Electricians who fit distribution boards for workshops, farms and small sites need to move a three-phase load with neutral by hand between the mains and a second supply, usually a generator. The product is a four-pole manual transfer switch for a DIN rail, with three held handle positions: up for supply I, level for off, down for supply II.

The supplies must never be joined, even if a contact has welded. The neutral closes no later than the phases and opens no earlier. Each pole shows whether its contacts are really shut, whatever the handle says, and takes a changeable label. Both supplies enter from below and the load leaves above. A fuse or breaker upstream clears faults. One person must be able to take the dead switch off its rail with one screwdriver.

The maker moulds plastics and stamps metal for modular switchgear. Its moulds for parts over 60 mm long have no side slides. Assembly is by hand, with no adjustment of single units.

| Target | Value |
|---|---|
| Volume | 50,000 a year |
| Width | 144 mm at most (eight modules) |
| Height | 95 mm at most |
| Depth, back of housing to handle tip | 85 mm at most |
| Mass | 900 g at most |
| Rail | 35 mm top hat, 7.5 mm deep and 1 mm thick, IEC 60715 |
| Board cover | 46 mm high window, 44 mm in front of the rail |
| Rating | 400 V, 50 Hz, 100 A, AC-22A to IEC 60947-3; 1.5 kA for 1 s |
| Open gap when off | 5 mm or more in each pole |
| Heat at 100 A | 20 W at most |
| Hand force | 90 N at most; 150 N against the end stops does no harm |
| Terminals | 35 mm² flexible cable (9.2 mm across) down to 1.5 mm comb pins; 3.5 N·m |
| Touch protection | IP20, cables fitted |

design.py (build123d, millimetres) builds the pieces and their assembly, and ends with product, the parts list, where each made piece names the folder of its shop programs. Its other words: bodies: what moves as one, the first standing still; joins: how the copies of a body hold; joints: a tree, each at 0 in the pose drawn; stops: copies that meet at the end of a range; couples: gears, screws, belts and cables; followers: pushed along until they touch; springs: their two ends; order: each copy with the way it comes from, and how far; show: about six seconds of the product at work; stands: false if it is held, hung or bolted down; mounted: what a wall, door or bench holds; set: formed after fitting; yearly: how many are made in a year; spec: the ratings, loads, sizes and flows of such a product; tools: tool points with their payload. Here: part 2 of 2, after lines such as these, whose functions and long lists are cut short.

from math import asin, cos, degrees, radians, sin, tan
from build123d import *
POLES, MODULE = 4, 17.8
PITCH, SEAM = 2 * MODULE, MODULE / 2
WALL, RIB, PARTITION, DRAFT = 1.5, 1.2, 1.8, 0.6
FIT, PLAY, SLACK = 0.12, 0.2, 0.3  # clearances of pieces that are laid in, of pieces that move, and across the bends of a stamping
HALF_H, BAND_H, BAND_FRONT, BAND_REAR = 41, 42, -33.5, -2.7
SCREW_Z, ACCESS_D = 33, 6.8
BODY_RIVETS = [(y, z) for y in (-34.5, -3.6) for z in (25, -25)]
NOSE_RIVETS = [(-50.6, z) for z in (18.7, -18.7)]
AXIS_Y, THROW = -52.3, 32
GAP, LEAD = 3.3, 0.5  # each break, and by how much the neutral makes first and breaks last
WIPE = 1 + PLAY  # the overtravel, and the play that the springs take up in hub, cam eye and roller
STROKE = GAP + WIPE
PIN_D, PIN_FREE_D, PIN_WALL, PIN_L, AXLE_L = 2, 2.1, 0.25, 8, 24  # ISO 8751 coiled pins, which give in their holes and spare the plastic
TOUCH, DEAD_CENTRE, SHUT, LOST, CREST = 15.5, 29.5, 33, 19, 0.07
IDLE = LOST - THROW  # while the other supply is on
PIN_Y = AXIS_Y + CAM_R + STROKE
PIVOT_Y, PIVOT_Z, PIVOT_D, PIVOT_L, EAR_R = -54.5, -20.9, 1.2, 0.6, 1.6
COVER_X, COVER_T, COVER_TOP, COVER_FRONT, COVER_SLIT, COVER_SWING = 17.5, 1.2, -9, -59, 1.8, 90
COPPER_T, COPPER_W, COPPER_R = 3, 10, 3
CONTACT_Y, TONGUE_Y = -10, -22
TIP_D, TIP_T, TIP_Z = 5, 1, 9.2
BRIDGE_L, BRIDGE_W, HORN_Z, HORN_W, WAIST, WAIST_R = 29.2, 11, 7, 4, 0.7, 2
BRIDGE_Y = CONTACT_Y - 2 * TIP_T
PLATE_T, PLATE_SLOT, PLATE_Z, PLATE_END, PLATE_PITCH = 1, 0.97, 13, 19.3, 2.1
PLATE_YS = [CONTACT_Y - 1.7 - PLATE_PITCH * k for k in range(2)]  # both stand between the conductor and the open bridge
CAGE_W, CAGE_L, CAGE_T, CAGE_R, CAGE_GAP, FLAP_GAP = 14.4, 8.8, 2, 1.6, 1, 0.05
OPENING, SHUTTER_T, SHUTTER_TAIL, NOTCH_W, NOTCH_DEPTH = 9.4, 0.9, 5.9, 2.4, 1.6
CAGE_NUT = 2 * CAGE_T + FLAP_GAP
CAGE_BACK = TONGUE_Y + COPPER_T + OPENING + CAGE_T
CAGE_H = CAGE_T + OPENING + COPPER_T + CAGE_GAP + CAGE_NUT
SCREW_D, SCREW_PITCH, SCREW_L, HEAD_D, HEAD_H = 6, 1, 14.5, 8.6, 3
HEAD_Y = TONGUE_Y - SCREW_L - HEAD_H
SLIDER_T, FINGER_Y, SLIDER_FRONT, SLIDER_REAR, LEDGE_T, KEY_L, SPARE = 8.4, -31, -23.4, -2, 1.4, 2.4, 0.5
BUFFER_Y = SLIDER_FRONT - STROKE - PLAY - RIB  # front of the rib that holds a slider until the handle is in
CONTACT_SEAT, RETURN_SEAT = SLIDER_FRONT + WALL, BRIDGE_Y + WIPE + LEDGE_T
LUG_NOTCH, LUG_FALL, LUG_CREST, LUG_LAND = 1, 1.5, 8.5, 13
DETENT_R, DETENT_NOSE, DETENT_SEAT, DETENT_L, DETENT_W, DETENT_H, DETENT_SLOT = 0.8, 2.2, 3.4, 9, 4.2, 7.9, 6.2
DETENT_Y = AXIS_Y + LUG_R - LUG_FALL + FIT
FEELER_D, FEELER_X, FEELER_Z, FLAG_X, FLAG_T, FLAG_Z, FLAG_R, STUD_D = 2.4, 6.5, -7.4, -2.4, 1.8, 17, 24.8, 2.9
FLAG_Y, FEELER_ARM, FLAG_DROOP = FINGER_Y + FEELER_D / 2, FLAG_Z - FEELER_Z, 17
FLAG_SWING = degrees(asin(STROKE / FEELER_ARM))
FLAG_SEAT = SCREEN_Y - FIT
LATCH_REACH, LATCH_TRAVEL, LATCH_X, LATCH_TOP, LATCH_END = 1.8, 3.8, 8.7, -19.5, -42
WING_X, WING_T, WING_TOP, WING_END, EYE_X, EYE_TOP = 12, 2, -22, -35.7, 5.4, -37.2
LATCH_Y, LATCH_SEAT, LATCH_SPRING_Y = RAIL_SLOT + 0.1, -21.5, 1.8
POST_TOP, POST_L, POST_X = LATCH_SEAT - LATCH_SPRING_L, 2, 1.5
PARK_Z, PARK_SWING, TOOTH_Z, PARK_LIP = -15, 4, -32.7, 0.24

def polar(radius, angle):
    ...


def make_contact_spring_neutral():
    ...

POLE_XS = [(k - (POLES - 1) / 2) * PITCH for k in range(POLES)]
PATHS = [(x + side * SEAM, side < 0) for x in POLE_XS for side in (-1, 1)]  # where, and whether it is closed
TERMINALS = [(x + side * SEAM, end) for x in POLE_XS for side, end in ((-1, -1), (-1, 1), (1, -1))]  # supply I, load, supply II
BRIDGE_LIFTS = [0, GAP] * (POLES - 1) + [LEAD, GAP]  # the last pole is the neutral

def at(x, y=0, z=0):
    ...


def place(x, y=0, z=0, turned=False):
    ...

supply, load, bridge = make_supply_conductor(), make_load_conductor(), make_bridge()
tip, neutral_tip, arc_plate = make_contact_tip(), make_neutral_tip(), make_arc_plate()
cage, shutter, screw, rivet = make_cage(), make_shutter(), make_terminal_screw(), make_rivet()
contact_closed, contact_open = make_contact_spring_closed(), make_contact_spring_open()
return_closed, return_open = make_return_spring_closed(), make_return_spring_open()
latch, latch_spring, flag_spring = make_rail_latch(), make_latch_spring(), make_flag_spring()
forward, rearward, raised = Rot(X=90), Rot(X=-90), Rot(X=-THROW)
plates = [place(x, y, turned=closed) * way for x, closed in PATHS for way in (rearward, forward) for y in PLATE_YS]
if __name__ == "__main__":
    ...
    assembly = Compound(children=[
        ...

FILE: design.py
        *[place(x, CONTACT_Y, z) * forward * neutral_tip for x, _ in PATHS[-2:] for z in (-TIP_Z, TIP_Z)],  # Neutral tip
        *[place(x, turned=True) * supply for x, _ in PATHS],  # Supply conductor
        *[place(x) * load for x in POLE_XS],  # Load conductor
        *[p * Pos(Z=-PLATE_T / 2) * arc_plate for p in plates],  # Arc plate
        *[place(x, CAGE_BACK, end * SCREW_Z, end < 0) * forward * cage for x, end in TERMINALS],  # Cage
        *[place(x, CAGE_BACK, end * SCREW_Z, end < 0) * forward * shutter for x, end in TERMINALS],  # Shutter
        *[place(x, TONGUE_Y, end * SCREW_Z) * forward * screw for x, end in TERMINALS],  # Terminal screw
        *[place(x - SEAM, CONTACT_SEAT) * rearward * contact_closed for x in POLE_XS[:-1]],  # Contact spring I
        place(POLE_XS[-1] - SEAM, CONTACT_SEAT) * rearward * make_contact_spring_neutral(),  # Contact spring N-1
        *[place(x + SEAM, CONTACT_SEAT - STROKE) * rearward * contact_open for x in POLE_XS],  # Contact spring II
        *[place(x - SEAM, -WALL) * forward * return_closed for x in POLE_XS],  # Return spring I
        *[place(x + SEAM, -WALL) * forward * return_open for x in POLE_XS],  # Return spring II
        *[place(x) * latch for x in POLE_XS],  # Rail latch
        *[place(x, LATCH_SPRING_Y, POST_TOP) * latch_spring for x in POLE_XS],  # Latch spring
        *[place(0, y, z) * Rot(Y=90) * rivet for y, z in BODY_RIVETS + NOSE_RIVETS],  # Rivet
    ])

X, Y, Z, LEFT, FRONT, DOWN = [1, 0, 0], [0, 1, 0], [0, 0, 1], [-1, 0, 0], [0, -1, 0], [0, 0, -1]
RIVETS = [f"Rivet-{n + 1}" for n in range(len(BODY_RIVETS + NOSE_RIVETS))]
bodies = {"housing": [], "handle": ["Tie rod-1", *[f"Coupler-{p}" for p in range(1, POLES)]]}
joints = [{"name": "handle", "type": "hinge", "on": "housing", "moves": "handle", "at": at(0, AXIS_Y), "axis": X,
           "range": [0, 2 * THROW], "holds_by": ["Detent-1", "Handle-1"]}]
stops = [{"joint": "handle", "at": end, "between": ["Handle-1", "Middle frame-1"]} for end in (0, 2 * THROW)]
joins = [[rivet, "Left shell-1", "stake"] for rivet in RIVETS] + [["Tie rod-1", f"Handle-{p}", "stake"] for p in (1, POLES)]
couples, followers, springs, order = [], [], [], []


def moves(name, copies, kind, point, axis, ends, on="housing", against=(), **more):
    """A body with its joint, and the copies that its first copy meets at the two ends."""
    bodies[name] = copies
    joints.append({"name": name, "type": kind, "on": on, "moves": name, "at": point, "axis": axis, "range": ends, **more})
    stops.extend({"joint": name, "at": end, "between": [copies[0], other]} for end, other in zip(ends, against))


def put(copies, way=X, travel=45):
    return {"put": [copies] if isinstance(copies, str) else copies, "from": way, "travel": travel}


def group(name, first, *steps):
    order.append({"group": name, "steps": [{"put": [first]}, *steps]})


def arc_plates(path):
    count = 2 * len(PLATE_YS)
    return [f"Arc plate-{count * (path - 1) + k + 1}" for k in range(count)]


def fixed_tip(number):
    phases = 4 * (POLES - 1)
    return f"Fixed tip-{number}" if number <= phases else f"Neutral tip-{number - phases}"


def change_over(way):
    trip, steps = DEAD_CENTRE - LOST, []
    for handle, cams, seconds in ((trip, (DEAD_CENTRE, -trip), 0.6), (trip, (trip, -trip), 0.1), (0, (0, 0), 0.3), (0, (0, 0), 0.5),
                                  (-THROW, (IDLE, SHUT), 0.9)):
        first, second = cams[::way]
        turns = {f"cam {n}": SHUT - first if closed else second - IDLE for n, (_, closed) in enumerate(PATHS, 1)}
        steps.append({"move": {"handle": THROW - way * handle, **turns}, "seconds": seconds})
    return steps


# Each terminal: screw, cage and shutter on a conductor. The tips are resistance-welded to the bare copper, in a nest that places them
for t, (x, end) in enumerate(TERMINALS, 1):
    p, n = (t + 2) // 3, (2 * t + 1) // 3
    conductor, numbers = (f"Load conductor-{p}", [4 * p - 2, 4 * p]) if end > 0 else (f"Supply conductor-{n}", [2 * n - 1])
    tips, travel, outward = [fixed_tip(number) for number in numbers], OPENING - CAGE_GAP, [0, 0, end]
    moves(f"screw {t}", [f"Terminal screw-{t}"], "hinge", at(x, HEAD_Y, end * SCREW_Z), Y, [0, 360 * travel / SCREW_PITCH])
    moves(f"cage {t}", [f"Cage-{t}", f"Shutter-{t}"], "slide", at(x, TONGUE_Y, end * SCREW_Z), FRONT, [0, travel])
    couples.append({"follows": f"cage {t}", "drive": f"screw {t}", "ratio": SCREW_PITCH / 360, "between": [f"Cage-{t}", f"Terminal screw-{t}"]})
    joins += [[name, conductor, "weld"] for name in tips]
    group(f"terminal {t}", conductor, put(tips, FRONT), put(f"Cage-{t}", outward), put(f"Terminal screw-{t}", FRONT), put(f"Shutter-{t}", outward))

# Each current path: cam, slider, bridge and springs
for n, ((x, closed), lift) in enumerate(zip(PATHS, BRIDGE_LIFTS), 1):
    p = (n + 1) // 2
    source, back = ("I", 0) if closed else ("II", STROKE)
    wipe = WIPE + lift - back
    tips = [f"Moving tip-{2 * n - 1}", f"Moving tip-{2 * n}"]
    contact_spring = "Contact spring N-1" if lift == LEAD else f"Contact spring {source}-{p}"
    moves(f"cam {n}", [f"Cam-{n}"], "hinge", at(x, AXIS_Y), X, [-1, SHUT - IDLE + 1])
    moves(f"slider {n}", [f"Slider-{n}", f"Drive pin-{n}", f"Return spring {source}-{p}"], "slide", at(x, BRIDGE_Y), Y, [back - STROKE - PLAY, back + SPARE])
    moves(f"roller {n}", [f"Roller-{n}"], "hinge", at(x, PIN_Y - back), X, [-180, 180], on=f"slider {n}")
    moves(f"bridge {n}", [f"Bridge-{n}", *tips], "slide", at(x, BRIDGE_Y), Y, [wipe - WIPE - LEAD - SPARE, wipe], on=f"slider {n}")
    # The fork only pushes the cam. Past dead centre the springs throw it across the lost motion, so that the bridge is open before O
    followers += [{"joint": f"cam {n}", "between": [f"Cam-{n}", f"Handle-{p}"], "pushed": True},
                  {"joint": f"slider {n}", "between": [f"Roller-{n}", f"Cam-{n}"], "pushed": True},
                  {"joint": f"bridge {n}", "between": [tips[0], fixed_tip(2 * n - 1)], "toward": 1}]
    springs += [{"copy": contact_spring, "from": [f"slider {n}", at(x, CONTACT_SEAT - back)], "to": [f"bridge {n}", at(x, BRIDGE_Y - COPPER_T - lift)]},
                {"copy": f"Return spring {source}-{p}", "from": [f"slider {n}", at(x, RETURN_SEAT - back)], "to": ["housing", at(x, -WALL)]}]
    joins += [[name, f"Bridge-{n}", "weld"] for name in tips] + [[name, f"Middle frame-{p}", "press"] for name in arc_plates(n)]
    joins.append([f"Drive pin-{n}", f"Slider-{n}", "press"])
    group(f"cam {n}", f"Cam-{n}", put(f"Roller-{n}"))
    group(f"bridge {n}", f"Bridge-{n}", put(tips, Y))
    group(f"slider {n}", f"Slider-{n}", {"put": [f"@bridge {n}"], "path": [[0, wipe - KEY_L - PLAY, 0], [0, 0, BRIDGE_L]]},
          put(contact_spring, Z), put(f"Return spring {source}-{p}", Y), put(f"@cam {n}", FRONT), put(f"Drive pin-{n}"))

# Each pole: detent, flag, label cover and latch
for p, x in enumerate(POLE_XS, 1):
    first, second = 2 * p - 1, 2 * p
    pair = [f"Slider-{first}", f"Slider-{second}"]
    bodies["handle"] += [f"Handle-{p}", f"Axle-{p}"]
    joins += [["Tie rod-1", f"Handle-{p}", "press"], [f"Axle-{p}", f"Handle-{p}", "press"], [f"Label cover-{p}", f"Lower cap-{p}", "snap"]]
    moves(f"detent {p}", [f"Detent-{p}"], "slide", at(x, DETENT_Y), Y, [0, LUG_FALL])
    moves(f"flag {p}", [f"Flag-{p}"], "hinge", at(x + FLAG_X, FLAG_Y, FLAG_Z), X, [-FLAG_SWING - 0.5, 0.5])
    followers += [{"joint": f"detent {p}", "between": [f"Detent-{p}", f"Handle-{p}"], "toward": -1},
                  {"joint": f"flag {p}", "between": [f"Flag-{p}", *pair], "toward": -1}]
    springs += [{"copy": f"Detent spring-{p}", "from": ["housing", at(x, BUFFER_Y)], "to": [f"detent {p}", at(x, DETENT_Y + DETENT_SEAT)]},
                {"copy": f"Flag spring-{p}", "from": ["housing", at(x, FLAG_SEAT, FEELER_Z)], "to": [f"flag {p}", at(x, FINGER_Y + FEELER_D, FEELER_Z)]}]
    moves(f"cover {p}", [f"Label cover-{p}"], "hinge", at(x, PIVOT_Y, PIVOT_Z), X, [0, COVER_SWING],
          against=[f"Lower cap-{p}"] * 2, holds_by=[f"Lower cap-{p}", f"Label cover-{p}"])
    # The latch has no pivot: it swings to park within the play of its wings, about this point
    moves(f"latch {p}", [f"Rail latch-{p}"], "turn-slide", at(x - WING_X, LATCH_SPRING_Y, PARK_Z), DOWN,
          {"slide": [0, LATCH_TRAVEL], "turn": [0, PARK_SWING]}, about=FRONT, after={f"latch {p}.slide": LATCH_TRAVEL})
    stops += [{"joint": f"latch {p}.slide", "at": end, "between": [f"Rail latch-{p}", f"Left shell-{p}"]} for end in (0, LATCH_TRAVEL)]
    springs.append({"copy": f"Latch spring-{p}", "from": ["housing", at(x, LATCH_SPRING_Y, POST_TOP)], "to": [f"latch {p}", at(x, LATCH_SPRING_Y, LATCH_SEAT)]})
    # The frame is loaded in plain view, each slider open and held by its buffer. The mechanism is whole, and greased, before the shells go on as lids
    group(f"pole {p}", f"Middle frame-{p}", put(arc_plates(first), LEFT), put(arc_plates(second)), put(f"Detent spring-{p}", FRONT),
          put(f"Detent-{p}", FRONT), put(f"Flag-{p}", LEFT), put(f"Flag spring-{p}"), put(f"@terminal {3 * p - 2}", LEFT),
          put(f"@terminal {3 * p - 1}", LEFT), put(f"@terminal {3 * p}"), {"put": [f"@slider {first}"], "path": [[0, -GAP, 0], [-PITCH, 0, 0]]},
          put(f"@slider {second}"), {**put(f"Handle-{p}", [0, *polar(-1, -10)]), "turn": {"at": at(x, AXIS_Y - 2, -4.5), "axis": X, "angle": LOST}},
          put(f"Axle-{p}"), put([f"Upper cap-{p}", f"Lower cap-{p}"]), put(f"Latch spring-{p}", Y), put(f"Rail latch-{p}", Y),
          put(f"Left shell-{p}", LEFT), put(f"Right shell-{p}"), put(f"Label cover-{p}", FRONT))
    order += [put(f"Coupler-{p - 1}"), put(f"@pole {p}")] if p > 1 else [{"put": ["@pole 1"]}]
order += [put(RIVETS, X, 150), put("Tie rod-1", X, 150)]

CASE = {"material": "PC V0", "finish": "#dfdfdc plastic"}
GREY = {"material": "PA6-GF30 V0", "finish": "#8f929b plastic"}
COPPER = {"material": "copper ETP", "finish": "silver"}
SPRING = {"material": "spring steel", "finish": "steel"}
TIP = {"folder": "contact_tip", "material": "silver contact AgNi", "finish": "silver"}
product = {
    "name": "DIN rail four-pole manual transfer switch",
    "yearly": 50000,
    "pieces": {
        "Left shell": {"folder": "left_shell", **CASE},
        "Middle frame": {"folder": "middle_frame", **CASE},
        "Right shell": {"folder": "right_shell", **CASE},
        "Upper cap": {"folder": "upper_cap", **CASE},
        "Lower cap": {"folder": "lower_cap", **CASE},
        "Label cover": {"folder": "label_cover", "material": "PC", "finish": "clear #6fbcf2 plastic"},
        "Handle": {"folder": "handle", **GREY},
        "Coupler": {"folder": "coupler", **GREY},
        "Tie rod": {"folder": "tie_rod", "material": "brass C260", "finish": "brass", "set": True},
        "Flag": {"folder": "flag", "material": "PC V0", "finish": "#b5161d plastic"},
        "Slider": {"folder": "slider", "material": "PBT-GF30 V0", "finish": "black plastic"},
        "Drive pin": {"bought": f"coiled spring pin ISO 8751 {PIN_D} x {PIN_L}", **SPRING},
        "Axle": {"bought": f"coiled spring pin ISO 8751 {PIN_D} x {AXLE_L}", **SPRING},
        "Cam": {"folder": "cam", "material": "steel DC01", "finish": "blackened steel"},
        "Roller": {"folder": "roller", "material": "sintered steel", "finish": "blackened steel"},
        "Detent": {"folder": "detent", "material": "acetal (POM)", "finish": "white plastic"},
        "Detent spring": {"folder": "detent_spring", **SPRING},
        "Flag spring": {"folder": "flag_spring", **SPRING},
        "Bridge": {"folder": "bridge", **COPPER},
        "Moving tip": TIP,
        "Fixed tip": TIP,
        "Neutral tip": {**TIP, "folder": "neutral_tip"},
        "Supply conductor": {"folder": "supply_conductor", **COPPER},
        "Load conductor": {"folder": "load_conductor", **COPPER},
        "Arc plate": {"folder": "arc_plate", "material": "steel DC01", "finish": "nickel"},
        "Cage": {"folder": "cage", "material": "mild steel S235", "finish": "zinc steel",
                 "threads": [{"male": False, "d": SCREW_D, "pitch": SCREW_PITCH, "from": [0, 0, CAGE_H], "to": [0, 0, CAGE_H - CAGE_NUT]}]},
        "Shutter": {"folder": "shutter", **GREY},
        "Terminal screw": {"folder": "terminal_screw", "material": "bolt steel 23MnB4", "finish": "zinc steel",
                           "threads": [{"male": True, "d": SCREW_D, "pitch": SCREW_PITCH, "from": [0, 0, 0], "to": [0, 0, SCREW_L - SCREW_PITCH]}]},
        # Springs I, II and N are the same spring, each drawn at the length at which it sits
        "Contact spring I": {"folder": "contact_spring_closed", **SPRING},
        "Contact spring II": {"folder": "contact_spring_open", **SPRING},
        "Contact spring N": {"folder": "contact_spring_neutral", **SPRING},
        "Return spring I": {"folder": "return_spring_closed", **SPRING},
        "Return spring II": {"folder": "return_spring_open", **SPRING},
        "Rail latch": {"folder": "rail_latch", "material": "acetal (POM)", "finish": "#dfdfdc plastic"},
        "Latch spring": {"folder": "latch_spring", **SPRING},
        "Rivet": {"folder": "rivet", "material": "brass C260", "finish": "nickel", "set": True},
    },
    "bodies": bodies, "joins": joins, "joints": joints, "stops": stops, "couples": couples,
    "followers": followers, "springs": springs, "order": order,
    "show": [*change_over(1), *change_over(-1),
             *[{"move": {f"cover {POLES}": angle}, "seconds": 0.8} for angle in (COVER_SWING, 0)]],
    "stands": False,
    "mounted": [f"{name}-{p + 1}" for p in range(POLES) for name in ("Left shell", "Middle frame", "Right shell")],
    # 1.5 kA is what it withstands for one second; a fuse or breaker upstream clears the fault
    "spec": {"volts": 400, "amps": 100, "hz": 50, "ka": 1.5, "bil_kv": 4, "watts_lost": 16, "cooling": "AN", "ip": "IP20",
             "size": [POLES * PITCH, 70.5, 2 * BAND_H], "grams": 750,
             "mates": [*[[f"Middle frame-{p + 1}", "DIN foot"] for p in range(POLES)],
                       ["Cage-1", "comb terminal", at(PATHS[0][0], CAGE_BACK - CAGE_T - OPENING / 2, -BAND_H), DOWN]],
             "swap": {"pull": FRONT, "grip": "Lower cap-1", "release": "latch 1", "live": False, "tools": True},  # all four latches are parked, then it tilts off the claw
             "work": [{"drive": "handle", "by": "hand", "out": "slider 1", "travel": STROKE}],
             "loads": [{"joint": "handle", "newtons": 150}, {"joint": "screw 1", "newton_metres": 3.5}]},
}
